**Background**

A rental firm hires out aircraft to survey, rescue and film crews. It needs a heavy-payload FPV quadcopter: a four-rotor craft flown by the view from its own camera. The units change hands weekly, are set down hard and packed in a hurry, and come back dusty.

**Goals**

- Carry 8 kg of cargo as well as its packs.
- At full throttle, pull at least 1.7 times the loaded weight.
- Draw no more than 3,200 W in loaded hover.
- Weigh no more than 2.08 kg without packs.
- Let the pilot set the camera from level to at least 35° up, and hold it there.
- Let a damaged propeller or arm be changed on site with hand tools and no soldering.
- Make it impossible to plug a signal lead into the wrong supply.

**Constraints**

- 400 craft a year.
- Turning rotors stay over a launch mat 1,000 mm square. With packs and propellers off, the craft fits a transit case 600 x 550 x 120 mm inside.
- The firm's packs are two 8-cell lithium packs, 33.6 V full and 3 kg together, with XT90 plugs. They are held by 25 mm webbing, and cargo by 20 mm webbing. Both are taken at 2 g.
- The firm supplies the launch stand.
- The camera is 19 mm wide with M2 side threads. The video transmitter has M2 threads on a 20 mm square and feeds an SMA antenna. The control receiver works at 2.4 GHz.
- Outdoor use in dry weather, with dust and cut grass, up to 40 °C.
- The maker is a small aircraft workshop with printers, lathes, mills, routers, presses and an electronics bench. Its suppliers cast, mould, extrude, bend, laminate, heat-treat and plate.

**Design reasoning**

## Thirteen kilograms on four rotors

Cargo, packs and craft come to 8 + 3 + about 2.3 = 13.3 kg, so each rotor holds up 33 N in hover. The brief's 1.7 times asks for 56 N a rotor. I size everything for 63 N, which leaves room for gusts and tired packs. Strapped loads at 2 g are 60 N from the packs and 160 N from the cargo.

## How large a rotor the mat and case allow

For a given thrust, hover power falls as diameter grows. The options keep the same gaps between blade tips.

| Rotor | Hover draw | Swept width | Width over motors | Result |
|---|---|---|---|---|
| 254 mm | 3.15 kW | 609 mm | 404 mm | no margin on 3,200 W |
| **381 mm** | **2.1 kW** | **863 mm** | **531 mm** | chosen |
| 457 mm | 1.8 kW | 1,015 mm | 607 mm | too wide for mat and case |

The motors stand 482 mm apart across and 430 mm along, so tips clear by 101 and 49 mm. A square layout on the same diagonal would clear by 76 mm both ways. The wide one keeps each disc 50 mm from the centre line instead of 38, which gives the camera and the tail antenna more room.

## Why the arms don't fold

The craft fits the case unfolded, so a hinge buys nothing. At 100 mm from the centre it would carry 63 N x 0.223 m = 14 N m through a joint that wears with every hire. The arms are bolted instead, and a brace on each side ties front arm to rear arm.

The brace is 3 mm thick and spans 272 mm between its inner screws. Clamped there, it first bends at about 210 Hz, above the rotors' 71 to 158 turns a second. At 2 mm it would ring at 140 Hz, inside that range.

## Getting an arm's moment across the body

Each arm is 16 x 8 mm and is clamped between a 2.5 mm base plate and a 2 mm centre plate. An M4 screw at 50 mm from the centre and an M3 at 91 mm hold it. A 5 mm coiled spring pin at 70 mm takes the moment without play: 63 N x 0.253 m = 16 N m, over 10.25 mm between the plates' middles, is 1.6 kN a plate.

Eight slots lighten each arm by about 19 g and cost some stiffness. Beside the first slot the stress is 63 N x 183 mm on two webs totalling 9 x 8 mm, about 120 MPa. At the pin hole it is about 138 MPa if the plates relieve nothing. Aluminium 7075-T6 yields near 500 MPa. Fatigue at these notches and the load of a hard landing still have to be worked out.

Carbon laminate would save an estimated 50 g an arm. I give that up because a knock can split it inside, unseen between hires, while aluminium shows a bend. The centre plate and braces also hold self-clinching nuts, which need metal that flows.

## Direct drive, with lift on metal

| Each rotor | Needs | Motor gives |
|---|---|---|
| Loaded hover | 0.66 N m | 0.8 N m (32 A x 0.025 N m/A) |
| Full thrust | 1.3 N m | 1.6 N m (65 A) |

At 380 rpm/V the motor turns 11,250 rpm unloaded on 29.6 V. That suits a propeller that hovers at about 6,800 rpm, so no gearing is needed.

The magnets sit inside a turning steel ring, so speed presses them outward against it. Lift passes from the shaft's end screw through a brass shim into the lower bearing. A wave washer under the shaft's collar keeps 6 N of preload and carries no lift. The lower 696 bearing sees 63 + 6 = 69 N, against a static rating of over 500 N. Nine ridges on the bell drive the propeller hub, so torque can't loosen the nut.

## Packs above, cargo below

If packs and cargo shared one side, changing the cargo would disturb the packs. The packs therefore lie on a 164 mm wide top plate, and the cargo hangs from the base plate. Strap slots are 29 or 30 mm long for 25 mm webbing and 24 mm for 20 mm, with edges rounded to 1 mm. The rotor discs pass the top plate's corners by about 18 mm.

At the nose, two cheeks hold the camera. One screw a side is the pivot, and a second runs in an arc slot that ends the tilt at 0 and 40°.

## Current, heat and leads

One four-channel speed controller feeds all motors. Its lower transistors rest through putty on two heat sinks on the centre plate. In loaded hover it loses an estimated 15 W, which at 0.7 K/W is about 11 K above the air.

Three 14 AWG wires run to each motor in a braided sleeve on the arm. Two XT90 plugs stand at the tail on 10 AWG leads. Signal plugs of a different width for each supply would keep a wider plug out of a narrower socket but not a narrower plug out of a wider one. So only the camera's and the receiver's 5 V leads plug in, at the flight controller. Their far ends are soldered, and so are both ends of the leads that carry pack voltage and 10 V.

Bought parts include stators, magnets, bearings, camera, radios, antennas, plugs and fasteners.

## What 400 craft a year asks of each piece

| Piece | Material | Process | What it asks of the shape |
|---|---|---|---|
| Base, centre plate, braces | aluminium 6061-T6 | routed sheet, anodised | flat; 0.4 mm chamfers |
| Arms | aluminium 7075-T6 | milled plate, anodised | same both faces, so one arm fits four corners |
| Top plate, cheeks | phenolic laminate | routed sheet | flat; insulates above the boards |
| Standoffs | aluminium 6061-T6 | turned | round, tapped at both ends |
| Motor base, bell cap | aluminium 7075-T6 | turned, then milled | bores on the turning axis |
| Flux ring | mild steel S235 | turned tube, coated | plain ring |
| Shaft | stainless steel 420 | turned, hardened, ground | run-outs for the wheel |
| Propellers | PA6-GF30 | injection moulded | draft, cored hub |
| Heat sinks | aluminium 6063-T6 | sawn extrusion, anodised | one constant section |
| Tail mount | TPU | printed | 45° roofs |
| Boards | FR4 | etched and reflowed | flat, four mounting holes each |

Moulds for two hands of propeller are justified by the thin blades and by the spares that rental uses up.

## Building it, and changing a broken arm

Motors are built on the bench. The arms go on the base plate, then the centre plate, pins, screws, heat sinks and standoffs. Braces, motors, radios and tail mount follow. The speed controller goes in with its battery leads, and the phase wires are soldered before the flight controller goes on. The harness between the two boards and the video transmitter's lead are soldered next. Camera cage, top plate and propellers come last.

To change an arm, cut the sleeve's tape, unscrew the motor and leave it on its wires. Remove the root, corner and two brace screws, drive out the pin and draw the arm outward. Its root notch is open, so it passes the board screw.

## Against the brief

- **8 kg payload, 1.7 times loaded weight:** to be tested. Worked value is 4 x 63 / 131 N = 1.9. The blade root is the doubt: 21 N at three-quarter radius bends the section just outside the hub to roughly 120 MPa unless centrifugal pull relieves it, which is too much for damp nylon. At 9,500 rpm each 9 g blade pulls outward with about 730 N, so a rise of about 4 mm where that pull acts balances the lift's 2.7 N m. Flexing that far still puts an estimated 20 to 25 MPa of bending into the root, and 730 N on its 45 mm² adds 16 MPa of tension. That makes about 40 MPa, where damp nylon breaks near 100 in a single pull. Its fatigue life at 40 °C has to be worked out and backed by an endurance run. Propellers need a proof spin.
- **3,200 W in hover:** to be tested; about 2.1 kW worked.
- **2.08 kg:** missed. The estimate is 2.32 kg before loose wires. Carbon arms would recover only 0.2 kg, which still leaves 2.12 kg. Pull and hover draw are worked at the heavier figure: will the firm accept it, plus wires and fuses?
- **Camera tilt:** range met, 0 to 40° where 35° is asked; grip under vibration to be tested.
- **Propeller and arm change:** met, with hex keys, a spanner, a knife, a hammer and a punch.
- **Signal leads:** met. The only signal sockets are two for 5 V, and the only signal plugs are the two 5 V leads'. Pack voltage and 10 V have no socket that a plug could enter.
- **Mat:** met, 863 x 811 mm on 1,000 mm square.
- **Case:** met, 531 x 491 x 103 mm over the antenna, in 600 x 550 x 120 mm.
- **Packs and webbing:** slots met; strap loads at 2 g to be tested. Full throttle draws about 208 A, and two plugs bear 240 A for seconds.
- **Camera and radio fittings:** met, with 19 mm between the cheeks, M2 holes on a 20 mm square, an SMA socket and a 2.4 GHz antenna.
- **Dust and 40 °C:** to be tested. The motors are open for cooling, and only their bearings are shielded.
- **400 a year:** not shown. The processes suit the pieces, but the workshop's hours for 1,600 arms and 1,600 motors have to be added up.

Known weak spots: a new motor, video transmitter or controller board needs soldering under the top plate. The motors' supply has no fuse. Each pack's plus lead needs one that opens on a short but holds for seconds the whole 230 A that the speed controller allows, in case the other pack drops out; the rating has to be worked out, because a fuse that opens in flight can drop the craft. The one plug then left bears only 120 A, so the speed controller must lower its limit when a pack drops out, which it doesn't do yet. The three blades pass at about 213 Hz in unladen hover, close to the braces' 210 Hz. The braces must change: at 2.5 mm they would ring at about 175 Hz, between the rotors' 158 and the blades' 213. The model still has 3 mm, and the new ones need a vibration test.

The model that follows still has unfused packs, a current limit that stays at 230 A when one drops out, and 3 mm braces. These hold up its release; the weight waits for the firm's answer.

design.py (build123d, millimetres) builds the pieces and their assembly, and ends with product, the parts list, where each made piece names the folder of its shop programs. Its other words: bodies: what moves as one, the first standing still; joins: how the copies of a body hold; joints: a tree, each at 0 in the pose drawn; stops: copies that meet at the end of a range; cables: drawn only; order: each copy with the way it comes from, and how far; show: about six seconds of the product at work; carries: the load of its use; yearly: how many are made in a year; spec: the ratings, loads, sizes and flows of such a product; drives: what moves each axis; tools: tool points with their payload; balances: it walks, flies, swims or balances. Part 1 of 2:

FILE: design.py
"""X15 heavy-payload FPV quadcopter. The nose points to -y, the craft's left side to +x."""

import math

from build123d import *


# Rotor layout: a wide X with a 646 diagonal
MOTOR_X, MOTOR_Y = 241, 215
ARM_REACH = math.hypot(MOTOR_X, MOTOR_Y)
ARM_ANGLE = math.degrees(math.atan2(MOTOR_Y, MOTOR_X))
# Each rotor: side in x, side in y, hand (1 is anticlockwise from above), angle of its first blade
ROTORS = {"front left": (1, -1, 1, -5), "front right": (-1, -1, -1, 65), "rear right": (-1, 1, 1, -5), "rear left": (1, 1, -1, 65)}
QUARTERS = [rotor[:2] for rotor in ROTORS.values()]
SIDES = (1, -1)

LAMINATE, ARM_ALLOY, PLATE_ALLOY = "phenolic laminate", "aluminium 7075-T6", "aluminium 6061-T6"
BASE_T, ARM_T, CENTRE_T, TOP_T, BRACE_T, CHEEK_T = 2.5, 8, 2, 3, 3, 3
M2_CLEAR, M3_CLEAR, M4_CLEAR, M3_CORE, M4_CORE = 2.2, 3.2, 4.2, 2.5, 3.3
BUTTON_HEAD = {3: (5.7, 1.65, 2), 4: (7.6, 2.2, 2.5)}  # ISO 7380: across, high, key
SUNK_HEAD = 6.72  # ISO 10642 M3
CAP_HEAD = {2: (3.8, 2, 1.5), 4: (7, 4, 3)}  # ISO 4762: across, high, key
ROOT_NUT, BRACE_NUT = (7.9, 2, 5.4, 0.9), (6.3, 1.5, 4.2, 0.9)  # M4 and M3 self-clinching nuts: across, high, hole, length of shank
EDGE_BREAK, STRAP_ROUND = 0.4, 1  # on both faces of plates and braces: a chamfer on outlines and openings, a radius where a strap turns

# Levels: the craft rests on the heads of its root screws
BASE_Z = CAP_HEAD[4][1]
ARM_Z = BASE_Z + BASE_T
CENTRE_Z = ARM_Z + ARM_T
DECK_Z = CENTRE_Z + CENTRE_T
LONG_STANDOFF = 34
TOP_Z = ARM_Z + LONG_STANDOFF
SHORT_STANDOFF = LONG_STANDOFF - ARM_T - CENTRE_T
STANDOFF_D, STANDOFF_THREAD, STANDOFF_CHAMFER = 6, 9, 0.3
NOSE_POST, TAIL_POST = (19.5, -158.5), (14, 154)

# Arm, along its own x from the craft's centre
ARM_W, ARM_CHAMFER = 16, 0.5
ROOT_SCREW, CORNER_POST = 50, 91
# A spring pin through both plates takes the root's moment without play: 16 N m at full thrust is 1.6 kN a plate, 160 MPa on the hole's wall
ROOT_PIN, PIN_D, PIN_L = 70, 5, 14
ROOT_START, ROOT_BUTT, ROOT_TAPER, ROOT_GAP, ROOT_NOTCH, ROOT_HOLE, ROOT_HOLE_D = 9, 23, 46, 0.2, 3.6, 35, 13
PAD_R, PAD_TIP, PAD_BLEND = 20, 23, 50
PAD_RELIEF, PAD_VENT, PAD_VENT_D = 12, 13, 9  # under the motor's shaft and between its feet
# A row of lightening slots under the sleeve, short so that the arm stays stiff in twist: 120 MPa beside the first at full thrust
ARM_SLOT, ARM_SLOT_FIRST, ARM_SLOT_PITCH, ARM_SLOTS = (17, 7), 145, 20, 8
LUG_SCREWS, LUG_OFFSET, LUG_EDGE = (214, 226), -9, -13.5
WING_W, WING_REACH = 17, 97
BRACE_X, BRACE_W = 178.5, 11
SLEEVE_FROM, SLEEVE_TO, SLEEVE_W, SLEEVE_H, SLEEVE_WALL = 80, 297, 11.6, 4.6, 0.4
SLEEVE_ASIDE, SLEEVE_SWERVE = 9, 33  # it starts on the deck, passes the corner standoff, and swerves down to the arm's middle past the wing's tip, so no bare wire meets an edge
SLEEVE_SEAT = 17  # the centre plate's wings widen under it

# Top plate: x, y and corner radius, for the left half from nose to tail
TOP_OUTLINE = [(24.5, -165, 5), (28.5, -120, 8), (62, -97, 10), (67, -87, 6), (82, -81, 5), (82, 73, 7), (68, 81, 8), (63, 90, 10),
               (29, 113, 14), (22, 140, 30), (20, 161, 5), (8.7, 161, 3), (8.7, 147, 4)]
WINDOW_X = 42
FRONT_WINDOW = [(5, 9, 3), (17, 9, 6), (27.5, -23, 16), (7, -76, 7)]  # half widths from the window's middle
FRONT_TONGUE = [(4.5, -13, 1.6), (11, -11, 0.6), (6, -23, 12), (5.5, -36, 30), (0, -68, 1)]  # a barbed spear
REAR_WINDOW = [(5, 21, 2.5), (24, 21, 8), (11, 80, 10)]
REAR_TONGUE = [(5, 27, 2.5), (14, 33, 4), (3.5, 62, 3)]
STRAP_SLOT_X, STRAP_SLOT_Y, STRAP_SLOT, MIDDLE_SLOT = 75.5, 45, (30, 3.5), (29, 8)  # for 25 mm battery straps
NOSE_SLOTS = [(8, -104, 18, 4, -50), (17, -129, 15, 3.2, 90)]  # x, y, length, width, angle
TAIL_SLOTS = [(16.5, 102, 11, 4, 90)]
TAIL_VENT = [(3, 142, 2), (17, 142, 2), (9, 118, 2)]

# Base and centre plates: the left half of nose and tail, and the x and blend where the wings leave the body (ahead, at the waist, behind)
BASE_NOSE, BASE_TAIL, BASE_WINGS = [(9, -166, 4), (13, -172, 4), (26, -172, 8)], [(27, 60, 8)], ((27, 10), (27, 20), (27, 7))
DECK_END = 186
CENTRE_TAIL, CENTRE_WINGS = [(59, 103, 15), (20, 136, 30), (20, DECK_END, 5)], ((34, 40), (65, 20), None)
WING_CORNER, CENTRE_HOLE = 5.5, 10
NOSE_HOLE, NOSE_HOLE_D = (8, -108), 4
CARGO_SLOT_AT, CARGO_SLOT = (18, 43), (24, 3.5)  # for two 20 mm cargo straps
DECK_VENT_Y, DECK_VENT = 58, (30, 12)
WAIST_VENT_X, WAIST_VENT, VTX_VENT = 52, (50, 12), 18  # beside the heat sinks and under the transmitter

# Camera cage; the camera is of the 19 mm micro size, with M2 side threads
CAMERA_W, CAMERA_FRONT, CAMERA_BACK, LENS_D, LENS_REACH, CAMERA_THREAD = 19, 4, 9, 14, 12, 4
CAMERA_Y, CAMERA_Z, CAMERA_TILT, CAMERA_MOST = -170, 25, 10, 40
CHEEK_X = (CAMERA_W + CHEEK_T) / 2
CHEEK_BACK, CHEEK_NOSE_Z, CHEEK_NOSE = -138, 26, [(-177, 9), (-188, 16), (-179, 9)]  # y and radius at the top, the tip and the bottom
TAB_Y, TAB_L, TAB_RELIEF = -151, 12, 2.6
# A tab's play at each end, inboard and outboard. The camera sets the cheeks' inner faces, which locate the cage; outboard is room for sheet 8% over size
# and a camera 0.1 over. A round ear clears each corner of the slot
TAB_END_PLAY, TAB_INNER_PLAY, TAB_OUTER_PLAY, TAB_EAR = 0.1, 0.15, 0.35, 1.1
TAB_SLOT_X, TAB_SLOT = CHEEK_X + (TAB_OUTER_PLAY - TAB_INNER_PLAY) / 2, (CHEEK_T + TAB_INNER_PLAY + TAB_OUTER_PLAY, TAB_L + 2 * TAB_END_PLAY)
CHEEK_NIP = 0.05  # at each shoulder: the cheeks are taller than the standoffs, so the top plate clamps them
CHEEK_SLOT_Y, CHEEK_SLOT = -147, (20, 5)
TILT_ARM = 6  # a second screw under the pivot runs in an arc that ends the tilt

# Motor, 4218 outrunner of 380 rpm/V
FOOT_D, FOOT_T, FOOT_PCD, FOOT_LEG, FOOT_HUB, FOOT_BLEND = 39, 6, 30, 10, 22, 11  # four M4 on a 30 circle
BEARING_BORE, BEARING_D, BEARING_W, BEARING_RING, BEARING_STEP, BALL_TRACK = 6, 15, 5, 8.9, 13, 0.5  # 696
BEARING_SEAT, JOURNAL_D = 14.99, 5.988  # the outer rings are pressed in; the shaft slides in bores of 5.992 to 6, so the wave washer preloads the pair
LOWER_BEARING, TUBE_TOP, TUBE_D, LEAD_IN = 2, 30, 18.96, 0.3
STATOR_D, STATOR_BORE, STATOR_Z, STATOR_H, STATOR_YOKE, SLOTS = 42, 19, 11, 18, 24, 12
TOOTH_W, SHOE_T, SLOT_MOUTH = 3.2, 1.2, 2
COIL_FROM, COIL_TO, COIL_W, COIL_END = 12.6, 18.4, 6.4, 2.5
RING_D, RING_BORE, RING_Z, RING_H = 49, 45.4, 8, 23  # the wall carries the magnets' flux below the steel's knee
RING_MOUTH = 0.6  # leads the magnets in
POLES, MAGNET_T, MAGNET_ARC, GLUE_LINE = 14, 1.3, 19, 0.03
SPIGOT_D, SPIGOT_BORE, SPIGOT_H = RING_BORE + 0.08, 42.8, 2  # the press fit holds 4 N m
SPACER_W, SPACER_H = 2.3, 3  # teeth on the spigot set each magnet within 0.1 of its place
RING_TOP = RING_Z + RING_H
RIM_TOP, RIM_CHAMFER, CONE_TOP, SEAT_Z, SEAT_D, CAP_FLOOR_D, CAP_BORE = 33, 0.8, 37.4, 38, 23, 39, 7
SPOKES, SPOKE_W, VENT_FROM, VENT_TO, VENT_CORNER = 6, 4.5, 12, 20.6, 1.8
SERRATIONS, SERRATION_FROM, SERRATION_H, SERRATION_CREST = 9, 8.5, 0.5, 0.1  # sharp ridges that stand proud of the seat and key into the hub
SHAFT_D, SHAFT_TIP, SHAFT_THREAD, SHAFT_SEAT_D = 6, 61, 13.5, 7.03
SHANK_D, SHANK_TOP = 5.98, 46  # ground, to centre the propeller
# Lift goes from the end screw, tight on the shaft's end, through the shim into the lower inner ring: metal all the way, so the bell doesn't rise.
# The wave washer lies under the collar, where lift doesn't load it: at 20 N/mm it keeps 6 N on the bearings at any thrust, and it springs back
# from flat. The shim is picked to set its gap within 0.05
COLLAR_D, COLLAR_TOP, END_THREAD, END_HOLE, SHIM_T, WASHER_BORE = 8.5, 32.2, 7, 9.5, 1, 6.1
WAVES, WAVE_T, WAVE_FREE, WAVE_GAP = 3, 0.1, 0.5, 0.2
WAVE_PILOT_D, WAVE_PILOT_H = 5.95, 0.4  # centres the washer, and keeps it out of the wheel's run-out
SHAFT_FOOT, COLLAR_Z = LOWER_BEARING - SHIM_T, TUBE_TOP + WAVE_GAP
JOURNAL_TOP, SHAFT_SEAT_TOP = COLLAR_Z - WAVE_PILOT_H, SEAT_Z - 0.5
RELIEF_W, RELIEF_DEPTH, TIP_CHAMFER, CENTRE_D = 1.1, 0.2, 0.7, 2
NUT_FLANGE, NUT_AF, NUT_H, NUT_THREAD_H = 14.2, 10, 9.1, 5.7  # DIN 6926 M6; two full threads stand out of it

# Propeller, 15 x 7 with three blades, for an M6 shaft
PROP_D, BLADES, HUB_D, HUB_H, HUB_BORE, HUB_DRAFT, PARTING_Z = 381, 3, 24, 13, 6, 0.7, 6.5  # the bore is reamed
HUB_DISH, HUB_GRIP = 19, 11  # the nut's flange lies in a dish
POCKET_CIRCLE, POCKET_D, POCKET_DEPTH, NOTCH_PLAY = 15.2, 4.2, 8.5, 0.05  # a pocket between each two notches for the serrations
BLADE_TAIL, BLADE_CAMBER, TIP_CORNER, BLADE_STATIONS = 0.35, 0.035, 3.5, 24
# The section from its round nose to its thin tail: share of the chord, share of the thickness
BLADE_FORM = [(0, 0), (0.0125, 0.35), (0.05, 0.64), (0.14, 0.9), (0.3, 1), (0.5, 0.91), (0.75, 0.54), (1, 0)]
# radius; leading and trailing edge across; their heights; thickness
BLADE = [(8, 6.5, -6.5, 9.4, 3.6, 4.2), (16, 7.5, -8, 9.9, 3, 4.2), (28, 10, -12, 10.7, 1.6, 3.8), (42, 12, -15, 11.1, 0.7, 3.4),
         (60, 13, -15, 11.2, 1.1, 3), (80, 12.5, -13.5, 11.2, 2.6, 2.7), (110, 11.5, -11.5, 11.2, 5.2, 2.3), (150, 9, -8.5, 11.2, 7.8, 1.8),
         (192, 5.5, -5, 11.2, 9.6, 1.3)]

# Board stack on the 30.5 mm square pattern
STACK, BOARD_T, BOARD_HOLE, BOARD_CORNER = 30.5, 1.6, 4, 3
ESC_SIZE, FC_SIZE = (72, 100), (40, 40)
# Two heat sinks carry the stack. They take the transistors' heat through soft pads, and pass it to the air in their ducts and to plates and arms
SINK_FROM, SINK_RAIL, SINK_TO, SINK_L, SINK_SHELF, SINK_WALL, SINK_DUCTS, SINK_CORNER = 11.5, 19, 29, 72, 4.5, 1.5, 2, 0.4
THERMAL_PAD_T = 1.6
GROMMET_D, GROMMET_FLANGE = 6.4, 2.5
GROMMET_H = BOARD_T + 2 * GROMMET_FLANGE
GROMMET_Z = DECK_Z + SINK_SHELF
ESC_Z = GROMMET_Z + GROMMET_FLANGE
FC_Z = ESC_Z + GROMMET_H
SINK_H = ESC_Z - THERMAL_PAD_T - DECK_Z
FET_X, FET_PITCH, FET_SIZE = 24.5, 6, (6.4, 5.2, 1)  # twelve along each edge of each face, two to a switch
PHASE_PAD_X, PHASE_PAD_Y, PHASE_HOLE = 32.3, [(2 * phase + 1) * FET_PITCH for phase in range(3)], 2.2  # a 14 AWG core is soldered through each pad
BATTERY_PAD_X, BATTERY_PAD_Y, BATTERY_JOINT = (4.8, 10.2), 41.3, 12
TIE_W, TIE_T, TIE_SLOT, TIE_PLAY = 3.6, 1, (7, 3.2), 0.2
HARNESS = ["VBAT", "GND", "M1", "M2", "M3", "M4", "CURRENT", "TELEMETRY"]
# JST SH four-way sockets, for 5 V alone: board, x and y of the mouth, way it faces
SOCKET_PITCH, SOCKET_DEPTH, SOCKET_H, PLUG_OUT, PLUG_GRIP = 1, 4.25, 2.9, 1.8, 0.06
SOCKETS = {"FC camera": (FC_Z, 6.5, -19.4, -1), "FC receiver": (FC_Z, 5, 19.4, 1)}
# Leads with the packs' voltage or 10 V are soldered, so that no plug can reach either: board, x and y of the row of pads, way the wires leave
PADS = {"ESC signal": (ESC_Z, 0, 2.5 - ESC_SIZE[1] / 2, -1), "FC signal": (FC_Z, -4, 2.5 - FC_SIZE[1] / 2, -1), "FC video": (FC_Z, -5, FC_SIZE[1] / 2 - 2.5, 1)}

# Radio gear on the rear deck
VTX_Y, VTX_SIZE, VTX_HOLES, VTX_POST, VTX_H = 100, 29, 20, 2, 8.5
RECEIVER_AT, RECEIVER_SIZE, TAPE_T = (8, 131), (11, 18, 3.5), 1

# Tail: mount, antennas and battery plugs
MOUNT_SLEEVE, MOUNT_BORE, MOUNT_W, MOUNT_TUNNEL, MOUNT_WALL, MOUNT_TOP, MOUNT_BACK = 9.6, 6.4, 20, 7, 3, 29.5, 179
MOUNT_PLAY = 0.4  # under the top plate
SADDLE_FROM, SADDLE_TO, SADDLE_Z, LEAD_TIE_Y = 143, 163, 27, 146  # the battery leads are tied down here
SMA_Y, SMA_Z, SMA_HOLE, SMA_SCREWS, SMA_FLANGE, SMA_PILOT = 175, 26.5, 4.6, 12.2, (16, 5.8, 1.6), 1.8  # two-hole flange socket
ANTENNA_LEAN, ANTENNA_L, ANTENNA_D, ANTENNA_CAP = 45, 104, 3.6, (14.5, 14)
WHISKER_Y, WHISKER_Z, WHISKER_L, WHISKER_D, BARREL_D, BARREL_L = 182, 20.5, 100, 1.6, 4, 30
CRADLE_D, CRADLE_WALL, ANTENNA_TIE_X = 4.3, 1.4, 12
PLUG_SIZE, PLUG_Y, PLUG_Z, PLUG_PITCH, PLUG_CUP = (22, 11, 24), 167, 56, 11, 3  # XT90
SHRINK_L, SHRINK_WALL, LEAD_STRAIGHT = 6, 0.5, 2  # heat-shrink covers each solder cup and the end of its lead
PHASE_WIRE, BATTERY_WIRE, SIGNAL_WIRE = 3.4, 5.3, 0.8  # 14, 10 and 28 AWG silicone

ON_FLOOR = (Align.CENTER, Align.CENTER, Align.MIN)
HANGING = (Align.CENTER, Align.CENTER, Align.MAX)


def polar(radius, angle):
    return radius * math.cos(math.radians(angle)), radius * math.sin(math.radians(angle))


def on_arm(along, across=0, sx=1, sy=1):
    """The craft's x and y of a place on the arm in that quarter."""
    (ux, uy), (vx, vy) = polar(along, ARM_ANGLE), polar(across, ARM_ANGLE + 90)
    return sx * (ux + vx), sy * (uy + vy)


def pair(x, y):
    return [(side * x, y) for side in SIDES]


def four(x, y):
    return [(sx * x, sy * y) for sx, sy in QUARTERS]


def both_halves(half):
    return [*half, *[(-x, y, radius) for x, y, radius in reversed(half) if x]]


def outline(corners):
    """A face through corners (x, y, radius), each rounded to its radius."""
    points, turns = [Vector(x, y) for x, y, _ in corners], []
    for k, (_, _, radius) in enumerate(corners):
        here = points[k]
        back, ahead = (points[k - 1] - here).normalized(), (points[(k + 1) % len(points)] - here).normalized()
        half = math.acos(max(-1, back.dot(ahead))) / 2
        run = radius / math.tan(half)
        crown = here + (back + ahead).normalized() * (radius / math.sin(half) - radius) if radius else None
        turns.append((here + back * run, crown, here + ahead * run))
    edges = []
    for (start, crown, end), following in zip(turns, turns[1:] + turns[:1]):
        if crown is not None:
            edges.append(Edge.make_three_point_arc(start, crown, end))
        edges.append(Edge.make_line(end, following[0]))
    face = Face(Wire(edges))
    return face if face.normal_at().Z > 0 else -face


def profile(points):
    """A half section (radius, height) to revolve about z."""
    return Plane.XZ * outline([(*point, 0)[:3] for point in points])


CORNER_POSTS, ROOT_PINS, ROOT_SCREWS = (four(*on_arm(along)) for along in (CORNER_POST, ROOT_PIN, ROOT_SCREW))
STACK_SCREWS = four(STACK / 2, STACK / 2)
EDGE_STRAPS, MIDDLE_STRAPS, CARGO_STRAPS = four(STRAP_SLOT_X, STRAP_SLOT_Y), [(0, side * STRAP_SLOT_Y) for side in SIDES], four(*CARGO_SLOT_AT)
TOP_SCREWS = [*pair(*NOSE_POST), *CORNER_POSTS, *pair(*TAIL_POST)]
VTX_SCREWS = [(x, VTX_Y + y) for x, y in four(VTX_HOLES / 2, VTX_HOLES / 2)]
FOOT_SCREWS = [polar(FOOT_PCD / 2, 45 + 90 * k) for k in range(4)]
BRACE_SCREWS = [(on_arm(along, LUG_OFFSET)[0] - BRACE_X, side * on_arm(along, LUG_OFFSET)[1]) for side in SIDES for along in LUG_SCREWS]
TIE_SLOT_OFFSET = TIE_SLOT[1] / 2 - TIE_PLAY
LEAD_LEVELS = [SADDLE_Z + (BATTERY_WIRE + 0.1) * (pack + 0.5) for pack in (0, 1)]


# Frame


def rims(plate, select=Select.ALL):
    """The edges on both faces of a plate."""
    return plate.edges(select).filter_by(Axis.Z, reverse=True)


def tab_slots():
    width, length = TAB_SLOT
    with BuildSketch() as slots:
        with Locations(*pair(TAB_SLOT_X, TAB_Y)):
            Rectangle(width, length)
            with GridLocations(width, length - 2 * TAB_EAR, 2, 2):
                Circle(TAB_EAR)
    return slots.sketch


def make_top_plate():
    front = [*FRONT_WINDOW, *both_halves(FRONT_WINDOW)[len(FRONT_WINDOW):], *reversed(both_halves(FRONT_TONGUE))]
    rear = [*REAR_WINDOW, *both_halves(REAR_WINDOW)[len(REAR_WINDOW):], *reversed(both_halves(REAR_TONGUE))]
    with BuildPart() as plate:
        with BuildSketch():
            add(outline(both_halves(TOP_OUTLINE)))
            with Locations(*pair(WINDOW_X, 0)):
                add(outline(front), mode=Mode.SUBTRACT)
                add(outline(rear), mode=Mode.SUBTRACT)
            add(tab_slots(), mode=Mode.SUBTRACT)
            for side in SIDES:
                add(outline([(side * x, y, radius) for x, y, radius in TAIL_VENT]), mode=Mode.SUBTRACT)
                for x, y, length, width, angle in NOSE_SLOTS + TAIL_SLOTS:
                    with Locations((side * x, y)):
                        SlotOverall(length, width, rotation=side * angle, mode=Mode.SUBTRACT)
        extrude(amount=TOP_T)
        chamfer(rims(plate), EDGE_BREAK)
        with BuildSketch():
            for places, slot in ((EDGE_STRAPS, STRAP_SLOT), (MIDDLE_STRAPS, MIDDLE_SLOT)):
                with Locations(*places):
                    SlotOverall(*slot, rotation=90)
        extrude(amount=TOP_T, mode=Mode.SUBTRACT)
        fillet(rims(plate, Select.LAST), STRAP_ROUND)
        with Locations(*[(x, y, TOP_T) for x, y in TOP_SCREWS]):  # flush under the packs
            CounterSinkHole(M3_CLEAR / 2, SUNK_HEAD / 2, counter_sink_angle=90)
    return plate.part


def winged(nose, wings, tail, seat=WING_W / 2):
    """The outline of a plate with the four wings that clamp the arm roots. seat: how far their tips reach toward nose and tail from the arm's middle."""

    def wing(sy, inner, outer):
        def leaves(root, across):
            return [(*on_arm((root[0] - on_arm(0, across)[0]) / on_arm(1)[0], across, 1, sy), root[1])] if root else []

        tip = [(*on_arm(WING_REACH, across, 1, sy), WING_CORNER) for across in (seat, -WING_W / 2)]
        return [*leaves(inner, WING_W / 2), *tip, *leaves(outer, -WING_W / 2)]

    ahead, waist, behind = wings
    return outline(both_halves([*nose, *wing(-1, ahead, waist), *reversed(wing(1, behind, waist)), *tail]))


def make_base_plate():
    with BuildPart() as plate:
        with BuildSketch():
            add(winged(BASE_NOSE, BASE_WINGS, BASE_TAIL))
            add(tab_slots(), mode=Mode.SUBTRACT)
            Circle(CENTRE_HOLE / 2, mode=Mode.SUBTRACT)
        extrude(amount=BASE_T)
        chamfer(rims(plate), EDGE_BREAK)
        with BuildSketch(), Locations(*CARGO_STRAPS):
            SlotOverall(*CARGO_SLOT, rotation=90)
        extrude(amount=BASE_T, mode=Mode.SUBTRACT)
        fillet(rims(plate, Select.LAST), STRAP_ROUND)
        with Locations(*CORNER_POSTS, *STACK_SCREWS, *pair(*NOSE_POST)):
            Hole(M3_CLEAR / 2)
        with Locations(*ROOT_SCREWS):
            Hole(M4_CLEAR / 2)
        with Locations(*ROOT_PINS):
            Hole(PIN_D / 2)
        with Locations(*pair(*NOSE_HOLE)):
            Hole(NOSE_HOLE_D / 2)
    return plate.part


def make_centre_plate():
    with BuildPart() as plate:
        with BuildSketch():
            add(winged([], CENTRE_WINGS, CENTRE_TAIL, SLEEVE_SEAT))
            Circle(CENTRE_HOLE / 2, mode=Mode.SUBTRACT)
            with Locations((0, VTX_Y)):
                Circle(VTX_VENT / 2, mode=Mode.SUBTRACT)
            with Locations(*pair(WAIST_VENT_X, 0)):
                SlotOverall(*WAIST_VENT, rotation=90, mode=Mode.SUBTRACT)
            with Locations((0, DECK_VENT_Y)):
                SlotOverall(*DECK_VENT, rotation=90, mode=Mode.SUBTRACT)
            with Locations(*pair(MOUNT_W / 2 + TIE_SLOT_OFFSET, LEAD_TIE_Y)):
                SlotOverall(*TIE_SLOT, rotation=90, mode=Mode.SUBTRACT)
            with Locations(*pair(ANTENNA_TIE_X, WHISKER_Y - BARREL_D / 2 - TIE_SLOT_OFFSET)):
                SlotOverall(*TIE_SLOT, mode=Mode.SUBTRACT)
        extrude(amount=CENTRE_T)
        chamfer(rims(plate), EDGE_BREAK)
        with Locations(*CORNER_POSTS, *STACK_SCREWS, *pair(*TAIL_POST)):
            Hole(M3_CLEAR / 2)
        with Locations(*ROOT_SCREWS):
            Hole(ROOT_NUT[2] / 2)
        with Locations(*ROOT_PINS):
            Hole(PIN_D / 2)
        with Locations(*VTX_SCREWS):
            Hole(M2_CLEAR / 2)
    return plate.part


def make_arm():
    """One arm serves all four corners: two of them are turned over."""
    half, ramp = ARM_W / 2, -LUG_EDGE - ARM_W / 2
    butts = [(x + ROOT_GAP, y, 1.5) for angle, radii in ((90 - ARM_ANGLE, (ROOT_BUTT, ROOT_START)), (-ARM_ANGLE, (ROOT_START, ROOT_BUTT)))
             for x, y in (polar(radius, angle) for radius in radii)]
    notch_x, notch_y = polar(math.hypot(STACK, STACK) / 2, 45 - ARM_ANGLE)
    first, last = LUG_SCREWS
    lug = [(first - 4 - 2 * ramp, -half, 10), (first - 4, LUG_EDGE, 5), (last + 4, LUG_EDGE, 5), (last + 4 + 2 * ramp, -half, 10)]
    pad = [(ARM_REACH - 2 * PAD_R, -half, PAD_BLEND), (ARM_REACH - 0.7 * PAD_R, -PAD_R, 16), (ARM_REACH + 0.7 * PAD_R, -PAD_R, 13)]
    corners = [*butts, (ROOT_TAPER, -half, 20), *lug, *pad, (ARM_REACH + PAD_TIP, 0, 8), *[(x, -y, r) for x, y, r in reversed(pad)], (ROOT_TAPER, half, 20)]
    with BuildPart() as arm:
        with BuildSketch():
            add(outline(corners))
            with Locations((notch_x / 2, notch_y)):
                SlotCenterToCenter(notch_x, ROOT_NOTCH, mode=Mode.SUBTRACT)
            with Locations((ARM_SLOT_FIRST, 0)), GridLocations(ARM_SLOT_PITCH, 0, ARM_SLOTS, 1, align=Align.MIN):
                SlotOverall(*ARM_SLOT, mode=Mode.SUBTRACT)
        extrude(amount=ARM_T / 2, both=True)
        chamfer(rims(arm), ARM_CHAMFER)
        with Locations((CORNER_POST, 0), *[(along, LUG_OFFSET) for along in LUG_SCREWS]):
            Hole(M3_CLEAR / 2)
        with Locations((ROOT_SCREW, 0), *[(ARM_REACH + x, y) for x, y in FOOT_SCREWS]):
            Hole(M4_CLEAR / 2)
        with Locations((ROOT_PIN, 0)):
            Hole(PIN_D / 2)
        with Locations((ROOT_HOLE, 0)):
            Hole(ROOT_HOLE_D / 2)
        with Locations((ARM_REACH, 0)):
            Hole(PAD_RELIEF / 2)
            with PolarLocations(PAD_VENT, 3, -90, 270):
                Hole(PAD_VENT_D / 2)
    return arm.part


def make_brace():
    first = LUG_SCREWS[0]
    back = LUG_OFFSET + BRACE_W / 2
    ear = [(x - BRACE_X, y, 3) for x, y in (on_arm(first - 10, back), on_arm(first - 10, LUG_OFFSET))]
    point_y = (BRACE_X + BRACE_W / 2) * MOTOR_Y / MOTOR_X + back * ARM_REACH / MOTOR_X
    end = [(BRACE_W / 2, point_y, 4), *ear, (-BRACE_W / 2, ear[-1][1] - 5, 14)]
    with BuildPart() as brace:
        extrude(outline([*end, *[(x, -y, radius) for x, y, radius in reversed(end)]]), BRACE_T)
        chamfer(rims(brace), EDGE_BREAK)
        with Locations(*BRACE_SCREWS):
            Hole(BRACE_NUT[2] / 2)
    return brace.part


def make_cheek():
    """Drawn flat: its x is the craft's y, its y the craft's z."""

    def tab(level, height):
        dip, near, far = level - math.copysign(TAB_RELIEF / 2, height), TAB_L / 2, TAB_L / 2 + TAB_RELIEF
        side = [(far, level, 0), (far, dip, 1.1), (near, dip, 1.1), (near, level + height, 0.5)]
        return [(TAB_Y + math.copysign(1, height) * x, z, radius) for x, z, radius in both_halves(side)]

    top, bottom = TOP_Z + CHEEK_NIP, ARM_Z - CHEEK_NIP
    nose = [(y, z, radius) for (y, radius), z in zip(CHEEK_NOSE, (top, CHEEK_NOSE_Z, bottom))]
    tilt_arc = CenterArc((CAMERA_Y, CAMERA_Z), TILT_ARM, -90 - CAMERA_MOST, CAMERA_MOST)
    with BuildPart() as cheek:
        with BuildSketch():
            add(outline([(CHEEK_BACK, top, 1.5), *tab(top, TOP_T - CHEEK_NIP), *nose, *tab(bottom, CHEEK_NIP - BASE_T), (CHEEK_BACK, bottom, 1.5)]))
            with Locations((CHEEK_SLOT_Y, (ARM_Z + TOP_Z) / 2)):
                SlotOverall(*CHEEK_SLOT, rotation=90, mode=Mode.SUBTRACT)
            SlotArc(tilt_arc, M2_CLEAR, mode=Mode.SUBTRACT)
        extrude(amount=CHEEK_T)
        with Locations((CAMERA_Y, CAMERA_Z)):
            Hole(M2_CLEAR / 2)
    return cheek.part


def standoff(length):
    """Drilled through and tapped M3 from each end."""
    with BuildPart() as post:
        Cylinder(STANDOFF_D / 2, length, align=ON_FLOOR)
        chamfer(post.edges().filter_by(GeomType.CIRCLE), STANDOFF_CHAMFER)
        Hole(M3_CORE / 2)
        with Locations((0, 0, 0), (0, 0, length - STANDOFF_THREAD)):
            Cylinder(3 / 2, STANDOFF_THREAD, align=ON_FLOOR, mode=Mode.SUBTRACT)
    return post.part


def make_long_standoff():
    return standoff(LONG_STANDOFF)


def make_short_standoff():
    return standoff(SHORT_STANDOFF)


SMA_PLACE = Location((0, SMA_Y, SMA_Z), (-ANTENNA_LEAN, 0, 0))


def make_tail_mount():
    """Slides over the tail standoffs; carries both antennas and a saddle for the battery leads. Drawn where it sits, on z = 0."""
    post_x, post_y = TAIL_POST
    top, roof, saddle = MOUNT_TOP - DECK_Z, SMA_Y + SMA_Z - DECK_Z, SADDLE_Z - DECK_Z
    cradle_z, cradle_half = WHISKER_Z - DECK_Z + (CRADLE_D - BARREL_D) / 2, CRADLE_D / 2 + CRADLE_WALL
    with BuildPart() as mount:
        with BuildSketch(Plane.YZ):
            Polygon((SADDLE_FROM, 0), (MOUNT_BACK, 0), (MOUNT_BACK, roof - MOUNT_BACK), (roof - top, top), (roof - top - MOUNT_WALL, top),
                    (SADDLE_TO, saddle), (SADDLE_FROM, saddle), align=None)
        extrude(amount=MOUNT_W / 2, both=True)
        with BuildSketch(Plane.YZ):
            with Locations((WHISKER_Y, 0)):
                Rectangle(2 * cradle_half, cradle_z + 1, align=(Align.CENTER, Align.MIN))
            with Locations((WHISKER_Y, cradle_z)):
                Circle(CRADLE_D / 2, mode=Mode.SUBTRACT)
                Rectangle(CRADLE_D, CRADLE_D, align=(Align.CENTER, Align.MIN), mode=Mode.SUBTRACT)
        extrude(amount=MOUNT_W / 2, both=True)
        with Locations(*pair(post_x, post_y)):
            Cylinder(MOUNT_SLEEVE / 2, SHORT_STANDOFF - MOUNT_PLAY, align=ON_FLOOR)
            Hole(MOUNT_BORE / 2)
        with BuildSketch(Plane.XZ.offset(-WHISKER_Y - cradle_half)):  # way for the two coaxial leads
            half = MOUNT_TUNNEL / 2
            Polygon((-half, 0), (half, 0), (half, cradle_z + 1.5), (0, cradle_z + 1.5 + half), (-half, cradle_z + 1.5), align=None)
        extrude(amount=WHISKER_Y + cradle_half - SADDLE_FROM, mode=Mode.SUBTRACT)
        with Locations((0, WHISKER_Y + MOUNT_WALL, 0)):
            Box(MOUNT_TUNNEL, 2 * (WHISKER_Y + MOUNT_WALL - MOUNT_BACK), top, align=ON_FLOOR, mode=Mode.SUBTRACT)
        with Locations(Pos(0, 0, -DECK_Z) * SMA_PLACE):
            Hole(SMA_HOLE / 2, 10)
            with Locations(*pair(SMA_SCREWS / 2, 0)):
                Hole(SMA_PILOT / 2, 7)
    return mount.part


# Motor


def make_motor_base():
    seat, step, tube, hub = BEARING_SEAT / 2, BEARING_STEP / 2, TUBE_D / 2, FOOT_HUB / 2
    lower, upper = LOWER_BEARING + BEARING_W, TUBE_TOP - BEARING_W
    with BuildPart() as base:
        with BuildSketch():
            leg = [(FOOT_D, -FOOT_LEG / 2, 0), (FOOT_D, FOOT_LEG / 2, 0), (FOOT_LEG / 2, FOOT_LEG / 2, FOOT_BLEND)]
            add(outline([(*polar(math.hypot(x, y), math.degrees(math.atan2(y, x)) + 45 + 90 * k), radius) for k in range(4) for x, y, radius in leg]))
            Circle(FOOT_D / 2, mode=Mode.INTERSECT)
        extrude(amount=FOOT_T)
        revolve(profile([(0, FOOT_T), (hub, FOOT_T), (hub, STATOR_Z), (tube, STATOR_Z), (tube, TUBE_TOP - LEAD_IN), (tube - LEAD_IN, TUBE_TOP), (0, TUBE_TOP)]))
        revolve(profile([(0, 0), (seat + LEAD_IN, 0), (seat, LEAD_IN), (seat, lower), (step, lower), (step, upper), (seat, upper),
                         (seat, TUBE_TOP - LEAD_IN), (seat + LEAD_IN, TUBE_TOP), (0, TUBE_TOP)]), mode=Mode.SUBTRACT)
        with Locations(*FOOT_SCREWS):
            Hole(4 / 2)
    return base.part


def serration(start, end, play=0):
    """A ridge along x on z = 0, with flanks of 45 degrees."""
    crest, high = SERRATION_CREST / 2 + play, SERRATION_H + play
    with BuildPart() as ridge:
        with BuildSketch(Plane.YZ.offset(start)):
            Polygon((-crest - high, 0), (crest + high, 0), (crest, high), (-crest, high), align=None)
        extrude(amount=end - start)
    return ridge.part


def make_bell_cap():
    rim, spigot, bore, seat = RING_D / 2, SPIGOT_D / 2, CAP_BORE / 2, SEAT_D / 2
    low = RING_TOP - SPIGOT_H - SPACER_H
    with BuildPart() as cap:
        revolve(profile([(bore + LEAD_IN, COLLAR_TOP), (CAP_FLOOR_D / 2, COLLAR_TOP), (SPIGOT_BORE / 2, RING_TOP), (SPIGOT_BORE / 2, low),
                         (spigot - LEAD_IN, low), (spigot, low + LEAD_IN), (spigot, RING_TOP), (rim, RING_TOP), (rim, RIM_TOP - RIM_CHAMFER), (rim - RIM_CHAMFER, RIM_TOP),
                         (seat, CONE_TOP), (seat, SEAT_Z), (bore, SEAT_Z), (bore, COLLAR_TOP + LEAD_IN)]))
        with BuildSketch(Plane.XY.offset(low)):  # a seat for each magnet
            Circle(rim)
            with PolarLocations(spigot, POLES):
                Rectangle(spigot / 2, SPACER_W, mode=Mode.SUBTRACT)
        extrude(amount=SPACER_H, mode=Mode.SUBTRACT)
        with BuildSketch(Plane.XY.offset(low)) as vents:
            Circle(VENT_TO)
            Circle(VENT_FROM, mode=Mode.SUBTRACT)
            with PolarLocations(VENT_TO / 2, SPOKES):
                Rectangle(VENT_TO + 2, SPOKE_W, mode=Mode.SUBTRACT)
            fillet(vents.vertices(), VENT_CORNER)
        extrude(amount=SEAT_Z - low, mode=Mode.SUBTRACT)
        with Locations((0, 0, SEAT_Z)), PolarLocations(0, SERRATIONS):
            add(serration(bore, rim) & ring(2 * SERRATION_FROM, SEAT_D, 2 * SERRATION_H))
    return cap.part


def make_flux_ring():
    with BuildPart() as tube:
        with Locations((0, 0, RING_Z)):
            Cylinder(RING_D / 2, RING_H, align=ON_FLOOR)
            Hole(RING_BORE / 2)
        open_end, cap_end = tube.edges().filter_by(GeomType.CIRCLE).group_by(Axis.Z)
        mouth, rim = open_end.sort_by(SortBy.RADIUS)
        chamfer([rim, *cap_end], LEAD_IN)
        chamfer(mouth, RING_MOUTH)
    return tube.part


def make_motor_shaft():
    r, shank, journal, seat, collar = SHAFT_D / 2, SHANK_D / 2, JOURNAL_D / 2, SHAFT_SEAT_D / 2, COLLAR_D / 2
    with BuildPart() as shaft:
        revolve(profile([(0, SHAFT_FOOT), (journal - LEAD_IN, SHAFT_FOOT), (journal, SHAFT_FOOT + LEAD_IN), (journal, JOURNAL_TOP),
                         (WAVE_PILOT_D / 2, JOURNAL_TOP), (WAVE_PILOT_D / 2, COLLAR_Z), (collar, COLLAR_Z),
                         (collar, COLLAR_TOP), (seat, COLLAR_TOP), (seat, SHAFT_SEAT_TOP - LEAD_IN), (seat - LEAD_IN, SHAFT_SEAT_TOP), (shank, SHAFT_SEAT_TOP),
                         (shank, SHANK_TOP), (r, SHANK_TOP), (r, SHAFT_TIP - TIP_CHAMFER), (r - TIP_CHAMFER, SHAFT_TIP), (CENTRE_D / 2, SHAFT_TIP), (0, SHAFT_TIP - CENTRE_D / 2)]))
        for radius, low in ((journal, JOURNAL_TOP - RELIEF_W), (seat, COLLAR_TOP)):  # run-outs for the grinding wheel
            revolve(profile([(radius - RELIEF_DEPTH, low), (radius, low), (radius, low + RELIEF_W), (radius - RELIEF_DEPTH, low + RELIEF_W)]), mode=Mode.SUBTRACT)
        with Locations((0, 0, SHAFT_FOOT)):
            Cylinder(3 / 2, END_THREAD, align=ON_FLOOR, mode=Mode.SUBTRACT)
            Cylinder(M3_CORE / 2, END_HOLE, align=ON_FLOOR, mode=Mode.SUBTRACT)
    return shaft.part


def make_stator_core():
    with BuildPart() as core:
        with BuildSketch(Plane.XY.offset(STATOR_Z)):
            Circle(STATOR_D / 2)
            Circle(STATOR_D / 2 - SHOE_T, mode=Mode.SUBTRACT)
            with PolarLocations(STATOR_D / 2, SLOTS, 180 / SLOTS):
                Rectangle(4 * SHOE_T, SLOT_MOUTH, mode=Mode.SUBTRACT)
            with PolarLocations(STATOR_D / 4, SLOTS):
                Rectangle(STATOR_D / 2 - SHOE_T, TOOTH_W)
            Circle(STATOR_YOKE / 2)
            Circle(STATOR_BORE / 2, mode=Mode.SUBTRACT)
        extrude(amount=STATOR_H)
        chamfer([edge for edge in core.edges().filter_by(GeomType.CIRCLE) if edge.is_closed], LEAD_IN)
    return core.part


LEAD_OUT_R, LEAD_OUT_Z = 18, SLEEVE_H / 2


def make_winding():
    """Twelve coils, their links under the stack, and the sleeved lead-out toward -x."""
    with BuildPart() as winding:
        with BuildPart(mode=Mode.PRIVATE) as coil:
            with BuildSketch(Plane.YZ.offset(COIL_FROM)), Locations((0, STATOR_Z + STATOR_H / 2)):
                RectangleRounded(COIL_W, STATOR_H + 2 * COIL_END, 2.6)
                Rectangle(TOOTH_W, STATOR_H, mode=Mode.SUBTRACT)
            extrude(amount=COIL_TO - COIL_FROM)
        with PolarLocations(0, SLOTS):
            add(coil.part)
        with BuildSketch(Plane.XY.offset(STATOR_Z - COIL_END - 0.5)):
            Circle(COIL_FROM + 2.5)
            Circle(COIL_FROM + 0.5, mode=Mode.SUBTRACT)
        extrude(amount=1.5)
        with Locations((-LEAD_OUT_R, 0, LEAD_OUT_Z - PHASE_WIRE / 2)):
            Box(3.5, 3 * PHASE_WIRE, STATOR_Z - COIL_END + 0.5 - LEAD_OUT_Z + PHASE_WIRE / 2, align=(Align.MIN, Align.CENTER, Align.MIN))
    return winding.part


def make_magnet():
    """About +x."""
    outer = RING_BORE / 2 - GLUE_LINE
    with BuildPart() as magnet:
        section = profile([(outer - MAGNET_T, STATOR_Z), (outer, STATOR_Z), (outer, STATOR_Z + STATOR_H), (outer - MAGNET_T, STATOR_Z + STATOR_H)])
        revolve(section.rotate(Axis.Z, -MAGNET_ARC / 2), revolution_arc=MAGNET_ARC)
    return magnet.part


def ring(bore, outside, height, edge=0):
    with BuildPart() as part:
        Cylinder(outside / 2, height, align=ON_FLOOR)
        Hole(bore / 2)
        if edge:
            chamfer(part.edges().filter_by(GeomType.CIRCLE), edge)
    return part.part


def make_bearing_outer():
    with BuildPart() as part:
        add(ring(BEARING_RING + 0.2, BEARING_D, BEARING_W, 0.2))
        with Locations((0, 0, BEARING_W / 2)):
            Torus(BEARING_RING / 2, BALL_TRACK + 0.03, mode=Mode.SUBTRACT)
    return part.part


def make_bearing_inner():
    with BuildPart() as part:
        add(ring(BEARING_BORE, BEARING_RING, BEARING_W, 0.2))
        with Locations((0, 0, BEARING_W / 2)):
            Torus(BEARING_RING / 2, BALL_TRACK)
    return part.part


def make_thrust_shim():
    return ring(WASHER_BORE, COLLAR_D, SHIM_T)


def make_wave_washer():
    """About its middle plane, at its free height: the crests stand into the collar and the inner ring that squeeze it."""
    angles = range(0, 360, 45 // WAVES)
    heights = [(WAVE_FREE - WAVE_T) / 2 * math.cos(math.radians(WAVES * angle)) - WAVE_T / 2 for angle in angles]
    inner, outer = (Edge.make_spline([(*polar(d / 2, angle), z) for angle, z in zip(angles, heights)], periodic=True) for d in (WASHER_BORE, COLLAR_D))
    with BuildPart() as washer:
        add(Solid.extrude(Face.make_surface_from_curves(inner, outer), (0, 0, WAVE_T)))
    return washer.part


def make_prop_nut():
    with BuildPart() as nut:
        extrude(hexagon(NUT_AF), NUT_THREAD_H + 0.6)
        revolve(profile([(0, 0), (NUT_FLANGE / 2, 0), (NUT_FLANGE / 2, 1.1), (NUT_AF / 2 - 0.3, 2.2), (NUT_AF / 2 - 0.3, NUT_H - 0.5), (0, NUT_H - 0.5)]))
        Hole(SHAFT_D / 2)
        with Locations((0, 0, NUT_THREAD_H)):
            Cylinder(NUT_AF / 2 - 0.7, NUT_H, align=ON_FLOOR, mode=Mode.SUBTRACT)
    return nut.part


def make_nut_insert():
    return ring(SHAFT_D, NUT_AF - 1.4, NUT_H - NUT_THREAD_H)


# Propeller


def blade_rows():
    """The blade's table at even steps of radius, on curves that never overshoot it."""
    rates = [[(b - a) / (q[0] - p[0]) for a, b in zip(p, q)] for p, q in zip(BLADE, BLADE[1:])]
    slopes = [rates[0], *([2 * a * b / (a + b) if a * b > 0 else 0 for a, b in zip(p, q)] for p, q in zip(rates, rates[1:])), rates[-1]]
    rows = []
    for station in range(BLADE_STATIONS):
        radius = BLADE[0][0] + (BLADE[-1][0] - BLADE[0][0]) * station / (BLADE_STATIONS - 1)
        k = max(k for k in range(len(rates)) if BLADE[k][0] <= radius)
        step = BLADE[k + 1][0] - BLADE[k][0]
        t = (radius - BLADE[k][0]) / step
        rows.append([(1 + 2 * t) * (1 - t) ** 2 * a + t * (1 - t) ** 2 * step * p + t * t * (3 - 2 * t) * b + t * t * (t - 1) * step * q
                     for a, b, p, q in zip(BLADE[k], BLADE[k + 1], slopes[k], slopes[k + 1])])
    return rows


def camber_point(row, share, hand=1):
    """On the mean line, that share of the chord behind the leading edge."""
    radius, lead_y, trail_y, lead_z, trail_z, _ = row
    rise = 4 * BLADE_CAMBER * (lead_y - trail_y) * share * (1 - share)
    return Vector(radius, hand * (lead_y + (trail_y - lead_y) * share), lead_z + (trail_z - lead_z) * share + rise)


def aerofoil(row, hand):
    """One curve from the tail along the underside, round the nose and back over the top."""
    stations = [(-1, *station) for station in BLADE_FORM[:0:-1]] + [(1, *station) for station in BLADE_FORM]
    points = [camber_point(row, share, hand) + Vector(0, 0, side * (row[5] * full + BLADE_TAIL * share * (1 - full)) / 2) for side, share, full in stations]
    return Wire([Edge.make_spline(points, parameters=[side * math.sqrt(share) for side, share, _ in stations]), Edge.make_line(points[-1], points[0])])


def propeller(hand):
    lean, tip = math.tan(math.radians(HUB_DRAFT)), PROP_D / 2
    rows = blade_rows()
    with BuildPart() as blade:
        add(Solid.make_loft([aerofoil(row, hand) for row in rows]))
        lead, trail = hand * (rows[-1][1] + 0.2), hand * (rows[-1][2] - 0.2)
        extrude(outline([(0, 8 * trail, 0), (tip, trail, TIP_CORNER), (tip, lead, TIP_CORNER), (0, 8 * lead, 0)]), HUB_H, mode=Mode.INTERSECT)
    with BuildPart() as prop:
        revolve(profile([(0, 0), (HUB_D / 2 - lean * PARTING_Z, 0), (HUB_D / 2, PARTING_Z), (HUB_D / 2 - lean * (HUB_H - PARTING_Z), HUB_H, 1), (0, HUB_H)]))
        with PolarLocations(0, BLADES):
            add(blade.part)
        revolve(profile([(0, HUB_GRIP), (HUB_DISH / 2, HUB_GRIP, 0.8), (HUB_DISH / 2 + LEAD_IN, HUB_H), (0, HUB_H)]), mode=Mode.SUBTRACT)
        Hole(HUB_BORE / 2)
        with PolarLocations(POCKET_CIRCLE / 2, SERRATIONS, 180 / SERRATIONS):
            Cone(POCKET_D / 2, POCKET_D / 2 - lean * POCKET_DEPTH, POCKET_DEPTH, align=ON_FLOOR, mode=Mode.SUBTRACT)
        with PolarLocations(0, SERRATIONS):
            add(serration(SERRATION_FROM - LEAD_IN, HUB_D / 2, NOTCH_PLAY), mode=Mode.SUBTRACT)
    return prop.part


def make_propeller_ccw():
    return propeller(1)


def make_propeller_cw():
    return propeller(-1)


# Electronics


def bare_board(size, wires=()):
    with BuildPart() as board:
        with BuildSketch():
            RectangleRounded(*size, BOARD_CORNER)
        extrude(amount=BOARD_T)
        with Locations(*STACK_SCREWS):
            Hole(BOARD_HOLE / 2)
        if wires:
            with Locations(*wires):
                Hole(PHASE_HOLE / 2)
    return board.part


def make_speed_controller():
    return bare_board(ESC_SIZE, [place for y in PHASE_PAD_Y for place in four(PHASE_PAD_X, y)])


def make_flight_controller():
    return bare_board(FC_SIZE)

def make_grommet():
    flange, waist = GROMMET_D / 2, BOARD_HOLE / 2
    with BuildPart() as grommet:
        revolve(profile([(3 / 2, 0), (flange, 0, 0.6), (flange, GROMMET_FLANGE), (waist, GROMMET_FLANGE), (waist, GROMMET_FLANGE + BOARD_T),
                         (flange, GROMMET_FLANGE + BOARD_T), (flange, GROMMET_H, 0.6), (3 / 2, GROMMET_H)]))
    return grommet.part


def sink_corners():
    """x and height: a shelf for the grommets, and a rail under the transistors whose fins stand on the deck."""
    pitch = (SINK_TO - SINK_RAIL - SINK_WALL) / SINK_DUCTS
    roof = SINK_H - SINK_WALL
    ducts = [corner for k in range(SINK_DUCTS) for left, right in [(SINK_RAIL + k * pitch + SINK_WALL, SINK_RAIL + (k + 1) * pitch)]
             for corner in ((left, 0), (left, roof), (right, roof), (right, 0))]
    corners = [(SINK_FROM, 0), *ducts, (SINK_TO, 0), (SINK_TO, SINK_H), (SINK_RAIL, SINK_H), (SINK_RAIL, SINK_SHELF), (SINK_FROM, SINK_SHELF)]
    return [(x, z, SINK_CORNER) for x, z in corners]


def make_heat_sink():
    """The left one, drawn where it sits, on z = 0. The board screws thread through its shelf and draw it down on thermal paste."""
    with BuildPart() as sink:
        extrude(Plane.XZ * outline(sink_corners()), SINK_L / 2, both=True)
        with Locations(*[(x, y) for x, y in STACK_SCREWS if x > 0]):
            Hole(3 / 2)
    return sink.part


def make_thermal_pad():
    """Putty, drawn as pressed round the lower transistors and against the board."""
    with BuildPart() as pad:
        with Locations(((SINK_RAIL + SINK_TO) / 2, 0)):
            Box(SINK_TO - SINK_RAIL, SINK_L, THERMAL_PAD_T, align=ON_FLOOR)
        with Locations((FET_X, 0, THERMAL_PAD_T)), GridLocations(0, FET_PITCH, 1, 4 * len(PHASE_PAD_Y)):
            Box(*FET_SIZE, align=HANGING, mode=Mode.SUBTRACT)
    return pad.part


def tie(across, high, crown):
    """Round the centre plate and what stands that high on it; the origin is on the deck, and the lock hangs under it."""
    with BuildPart() as loop:
        with BuildSketch(Plane.XZ):
            for grow, mode in ((TIE_T, Mode.ADD), (0, Mode.SUBTRACT)):
                add(outline(both_halves([(across / 2 + grow, -CENTRE_T - grow, grow), (across / 2 + grow, high + grow, crown + grow)])), mode=mode)
        extrude(amount=TIE_W / 2, both=True)
        with Locations((0, 0, -CENTRE_T - TIE_T)):
            Box(5, TIE_W + 1.4, 3, align=HANGING)
    return loop.part


def make_lead_tie():
    return tie(MOUNT_W, LEAD_LEVELS[1] + BATTERY_WIRE / 2 - DECK_Z, (MOUNT_W - PLUG_PITCH) / 2)


def make_antenna_tie():
    return tie(DECK_END - WHISKER_Y + BARREL_D / 2, WHISKER_Z + BARREL_D / 2 - DECK_Z, BARREL_D / 2)


def socket(ways):
    """JST SH side-entry socket; its mouth is at the origin and faces -y."""
    with BuildPart() as shell:
        Box(ways + 2, SOCKET_DEPTH, SOCKET_H, align=(Align.CENTER, Align.MIN, Align.MIN))
        with Locations((0, 0, SOCKET_H / 2)):
            Box(ways + 0.8, SOCKET_DEPTH - 1.2, SOCKET_H - 1, align=(Align.CENTER, Align.MIN, Align.CENTER), mode=Mode.SUBTRACT)
    return shell.part


def signal_plug(ways):
    with BuildPart() as plug:
        with Locations((0, 0, SOCKET_H / 2)):
            Box(ways + 0.8 + PLUG_GRIP, SOCKET_DEPTH - 1.2, SOCKET_H - 1, align=(Align.CENTER, Align.MIN, Align.CENTER))
            Box(ways + 2, PLUG_OUT, SOCKET_H - 0.3, align=(Align.CENTER, Align.MAX, Align.CENTER))
    return plug.part


def make_camera():
    """Looks toward -y; the origin is on its tilt axis."""
    with BuildPart() as camera:
        with BuildSketch(Plane.XZ.offset(-CAMERA_BACK)):
            RectangleRounded(CAMERA_W, CAMERA_W, 2.5)
        extrude(amount=CAMERA_BACK + CAMERA_FRONT)
        with Locations(Plane.XZ):
            Cylinder(LENS_D / 2 - 1, LENS_REACH - 4, align=ON_FLOOR)
            with Locations((0, 0, LENS_REACH - 4)):
                Cylinder(LENS_D / 2, 4, align=ON_FLOOR)
            with Locations((0, 0, LENS_REACH)):
                Hole(LENS_D / 2 - 2, 1)
        for side in SIDES:
            with Locations(Plane.YZ.offset(side * CAMERA_W / 2)), Locations((0, 0), (0, -TILT_ARM)):
                Hole(2 / 2, CAMERA_THREAD)
    return camera.part


def make_lens():
    with BuildPart() as lens:
        with Locations(Plane.XZ.offset(LENS_REACH - 1)):
            Cylinder(LENS_D / 2 - 2, 1, align=ON_FLOOR)
        fillet(lens.edges().sort_by(Axis.Y)[0], 0.8)
    return lens.part


def make_video_transmitter():
    with BuildPart() as unit:
        with BuildSketch(Plane.XY.offset(VTX_POST)):
            RectangleRounded(VTX_SIZE, VTX_SIZE, 2)
        extrude(amount=VTX_H - VTX_POST)
        with Locations((0, 0, VTX_H)), GridLocations(3, 0, 8, 1):
            Box(1.6, VTX_SIZE, 2.5, align=HANGING, mode=Mode.SUBTRACT)
        with GridLocations(VTX_HOLES, VTX_HOLES, 2, 2):
            Cylinder(2.2, VTX_POST, align=ON_FLOOR)
            Hole(2 / 2, 4.5)
    return unit.part


def make_receiver():
    with BuildPart() as unit:
        Box(*RECEIVER_SIZE, align=ON_FLOOR)
        fillet(unit.edges().filter_by(Axis.Y), 0.8)
    return unit.part


def make_foam_tape():
    with BuildPart() as tape:
        Box(*RECEIVER_SIZE[:2], TAPE_T, align=ON_FLOOR)
    return tape.part


SMA_THREAD, SMA_BARREL, SMA_TAIL = 6.35, (4, 9.5), 5  # 1/4-36


def make_sma_socket():
    length, width, thick = SMA_FLANGE
    with BuildPart() as part:
        with BuildSketch():
            SlotOverall(length, width)
        extrude(amount=thick)
        revolve(profile([(0, -SMA_TAIL), (1.2, -SMA_TAIL), (1.2, -2.5), (2, -2.5), (2, 0), (2.7, 0), (2.7, SMA_BARREL[0]), (SMA_THREAD / 2, SMA_BARREL[0]),
                         (SMA_THREAD / 2, SMA_BARREL[1]), (0, SMA_BARREL[1])]))
        with Locations(*pair(SMA_SCREWS / 2, 0)):
            Hole(2.4 / 2)
    return part.part


def make_video_antenna():
    cap_r, cap_h, start = ANTENNA_CAP[0] / 2, ANTENNA_CAP[1], SMA_BARREL[0] + 1
    with BuildPart() as antenna:
        extrude(Plane.XY.offset(start) * hexagon(8), 7)
        revolve(profile([(0, start + 7), (2.8, start + 7), (2.4, start + 14), (ANTENNA_D / 2, start + 17), (ANTENNA_D / 2, ANTENNA_L - cap_h),
                         (cap_r, ANTENNA_L - cap_h, 5), (cap_r, ANTENNA_L, 5), (0, ANTENNA_L)]))
        Cylinder(SMA_THREAD / 2, SMA_BARREL[1], align=ON_FLOOR, mode=Mode.SUBTRACT)
    return antenna.part


def make_control_antenna():
    with BuildPart() as antenna:
        Cylinder(WHISKER_D / 2, WHISKER_L, rotation=(0, 90, 0))
        Cylinder(BARREL_D / 2, BARREL_L, rotation=(0, 90, 0))
    return antenna.part


def make_battery_plug():
    """XT90, mouth up; its two chamfered corners key it."""
    width, thick, height = PLUG_SIZE
    x, y = width / 2, thick / 2
    with BuildPart() as plug:
        section = outline([(-x, -y, 2), (x - 2.5, -y, 2), (x, 2.5 - y, 2), (x, y - 2.5, 2), (x - 2.5, y, 2), (-x, y, 2)])
        extrude(section, height)
        fillet(plug.edges().group_by(Axis.Z)[-1], 0.5)
        with BuildSketch(Plane.XY.offset(height)):
            add(section)
            offset(amount=-1.2, kind=Kind.INTERSECTION)
        extrude(amount=-height / 2, mode=Mode.SUBTRACT)
        with Locations(*[(pin, 0, -PLUG_CUP) for pin, _ in pair(PLUG_PITCH / 2, 0)]):
            Cylinder(4.5 / 2, PLUG_CUP + height - 1.5, align=ON_FLOOR)
    return plug.part


def make_cup_sleeve():
    return ring(BATTERY_WIRE, BATTERY_WIRE + 2 * SHRINK_WALL, SHRINK_L)


PLUG_YS = (PLUG_Y + PLUG_SIZE[1], PLUG_Y)


def battery_lead(side, pack):
    """From its pad over the transmitter and the tail mount's saddle, and up through the top plate's notch. Drawn where it lies."""
    pad_x, plug_y, x, top = side * BATTERY_PAD_X[pack], PLUG_YS[pack], side * PLUG_PITCH / 2, PLUG_Z - PLUG_CUP
    on_pad = ESC_Z + BOARD_T + BATTERY_WIRE / 2 + 0.3
    level = LEAD_LEVELS[pack]
    bend, edge = top - LEAD_STRAIGHT - level, ESC_SIZE[1] / 2
    with BuildPart() as lead:
        with BuildLine() as path:
            Line((pad_x, BATTERY_PAD_Y - BATTERY_JOINT / 2, on_pad), (pad_x, edge + 5, on_pad))
            Bezier((pad_x, edge + 5, on_pad), (pad_x, edge + 25, on_pad), (pad_x, edge + 25, level), (pad_x, VTX_Y - 5, level))
            Bezier((pad_x, VTX_Y - 5, level), (pad_x, VTX_Y + 15, level), (x, VTX_Y + 18, level), (x, VTX_Y + 38, level))
            Line((x, VTX_Y + 38, level), (x, plug_y - bend, level))
            TangentArc((x, plug_y - bend, level), (x, plug_y, top - LEAD_STRAIGHT), tangent=(0, 1, 0))
            Line((x, plug_y, top - LEAD_STRAIGHT), (x, plug_y, top))
        with BuildSketch(Plane(path.line.wires()[0] @ 0, z_dir=(0, 1, 0))):
            Circle(BATTERY_WIRE / 2)
        sweep(path=path.line)
        with Locations((pad_x, BATTERY_PAD_Y, ESC_Z + BOARD_T)):  # the solder
            Box(BATTERY_WIRE - 1, BATTERY_JOINT - 1, BATTERY_WIRE / 2, align=ON_FLOOR)
    return lead.part


def sleeve_way():
    """The sleeve's middle line along the arm, over the arm's top: on the deck, swerving down, and on the arm."""
    on_deck, on_top = (SLEEVE_ASIDE, CENTRE_T + SLEEVE_H / 2), (0, SLEEVE_H / 2)
    swerve = [(WING_REACH + k * SLEEVE_SWERVE / 3, *place) for k, place in enumerate((on_deck, on_deck, on_top, on_top))]
    return [Edge.make_line((SLEEVE_FROM, *on_deck), swerve[0]), Edge.make_bezier(*swerve), Edge.make_line(swerve[-1], (SLEEVE_TO, *on_top))]


def make_sleeve():
    way = Wire(sleeve_way())
    with BuildPart() as sleeve:
        with BuildSketch(Plane(way @ 0, x_dir=(0, 1, 0), z_dir=(1, 0, 0))):
            SlotOverall(SLEEVE_W, SLEEVE_H)
            SlotOverall(SLEEVE_W - 2 * SLEEVE_WALL, SLEEVE_H - 2 * SLEEVE_WALL, mode=Mode.SUBTRACT)
        sweep(path=way)
    return sleeve.part


def make_mirrored_sleeve():
    with BuildPart() as sleeve:
        add(make_sleeve())
        mirror(about=Plane.XZ, mode=Mode.REPLACE)
    return sleeve.part


# Standard fasteners


def hexagon(across_flats):
    return outline([(*polar(across_flats / math.sqrt(3), 60 * k), 0) for k in range(6)])


def screw(d, length, head, key, top):
    """head: its half section from the shank outward and back to the axis."""
    with BuildPart() as part:
        revolve(profile([(0, -length), (0.39 * d, -length), (d / 2, 0.12 * d - length), *head]))
        extrude(Plane.XY.offset(top) * hexagon(key), -0.33 * d, mode=Mode.SUBTRACT)
    return part.part
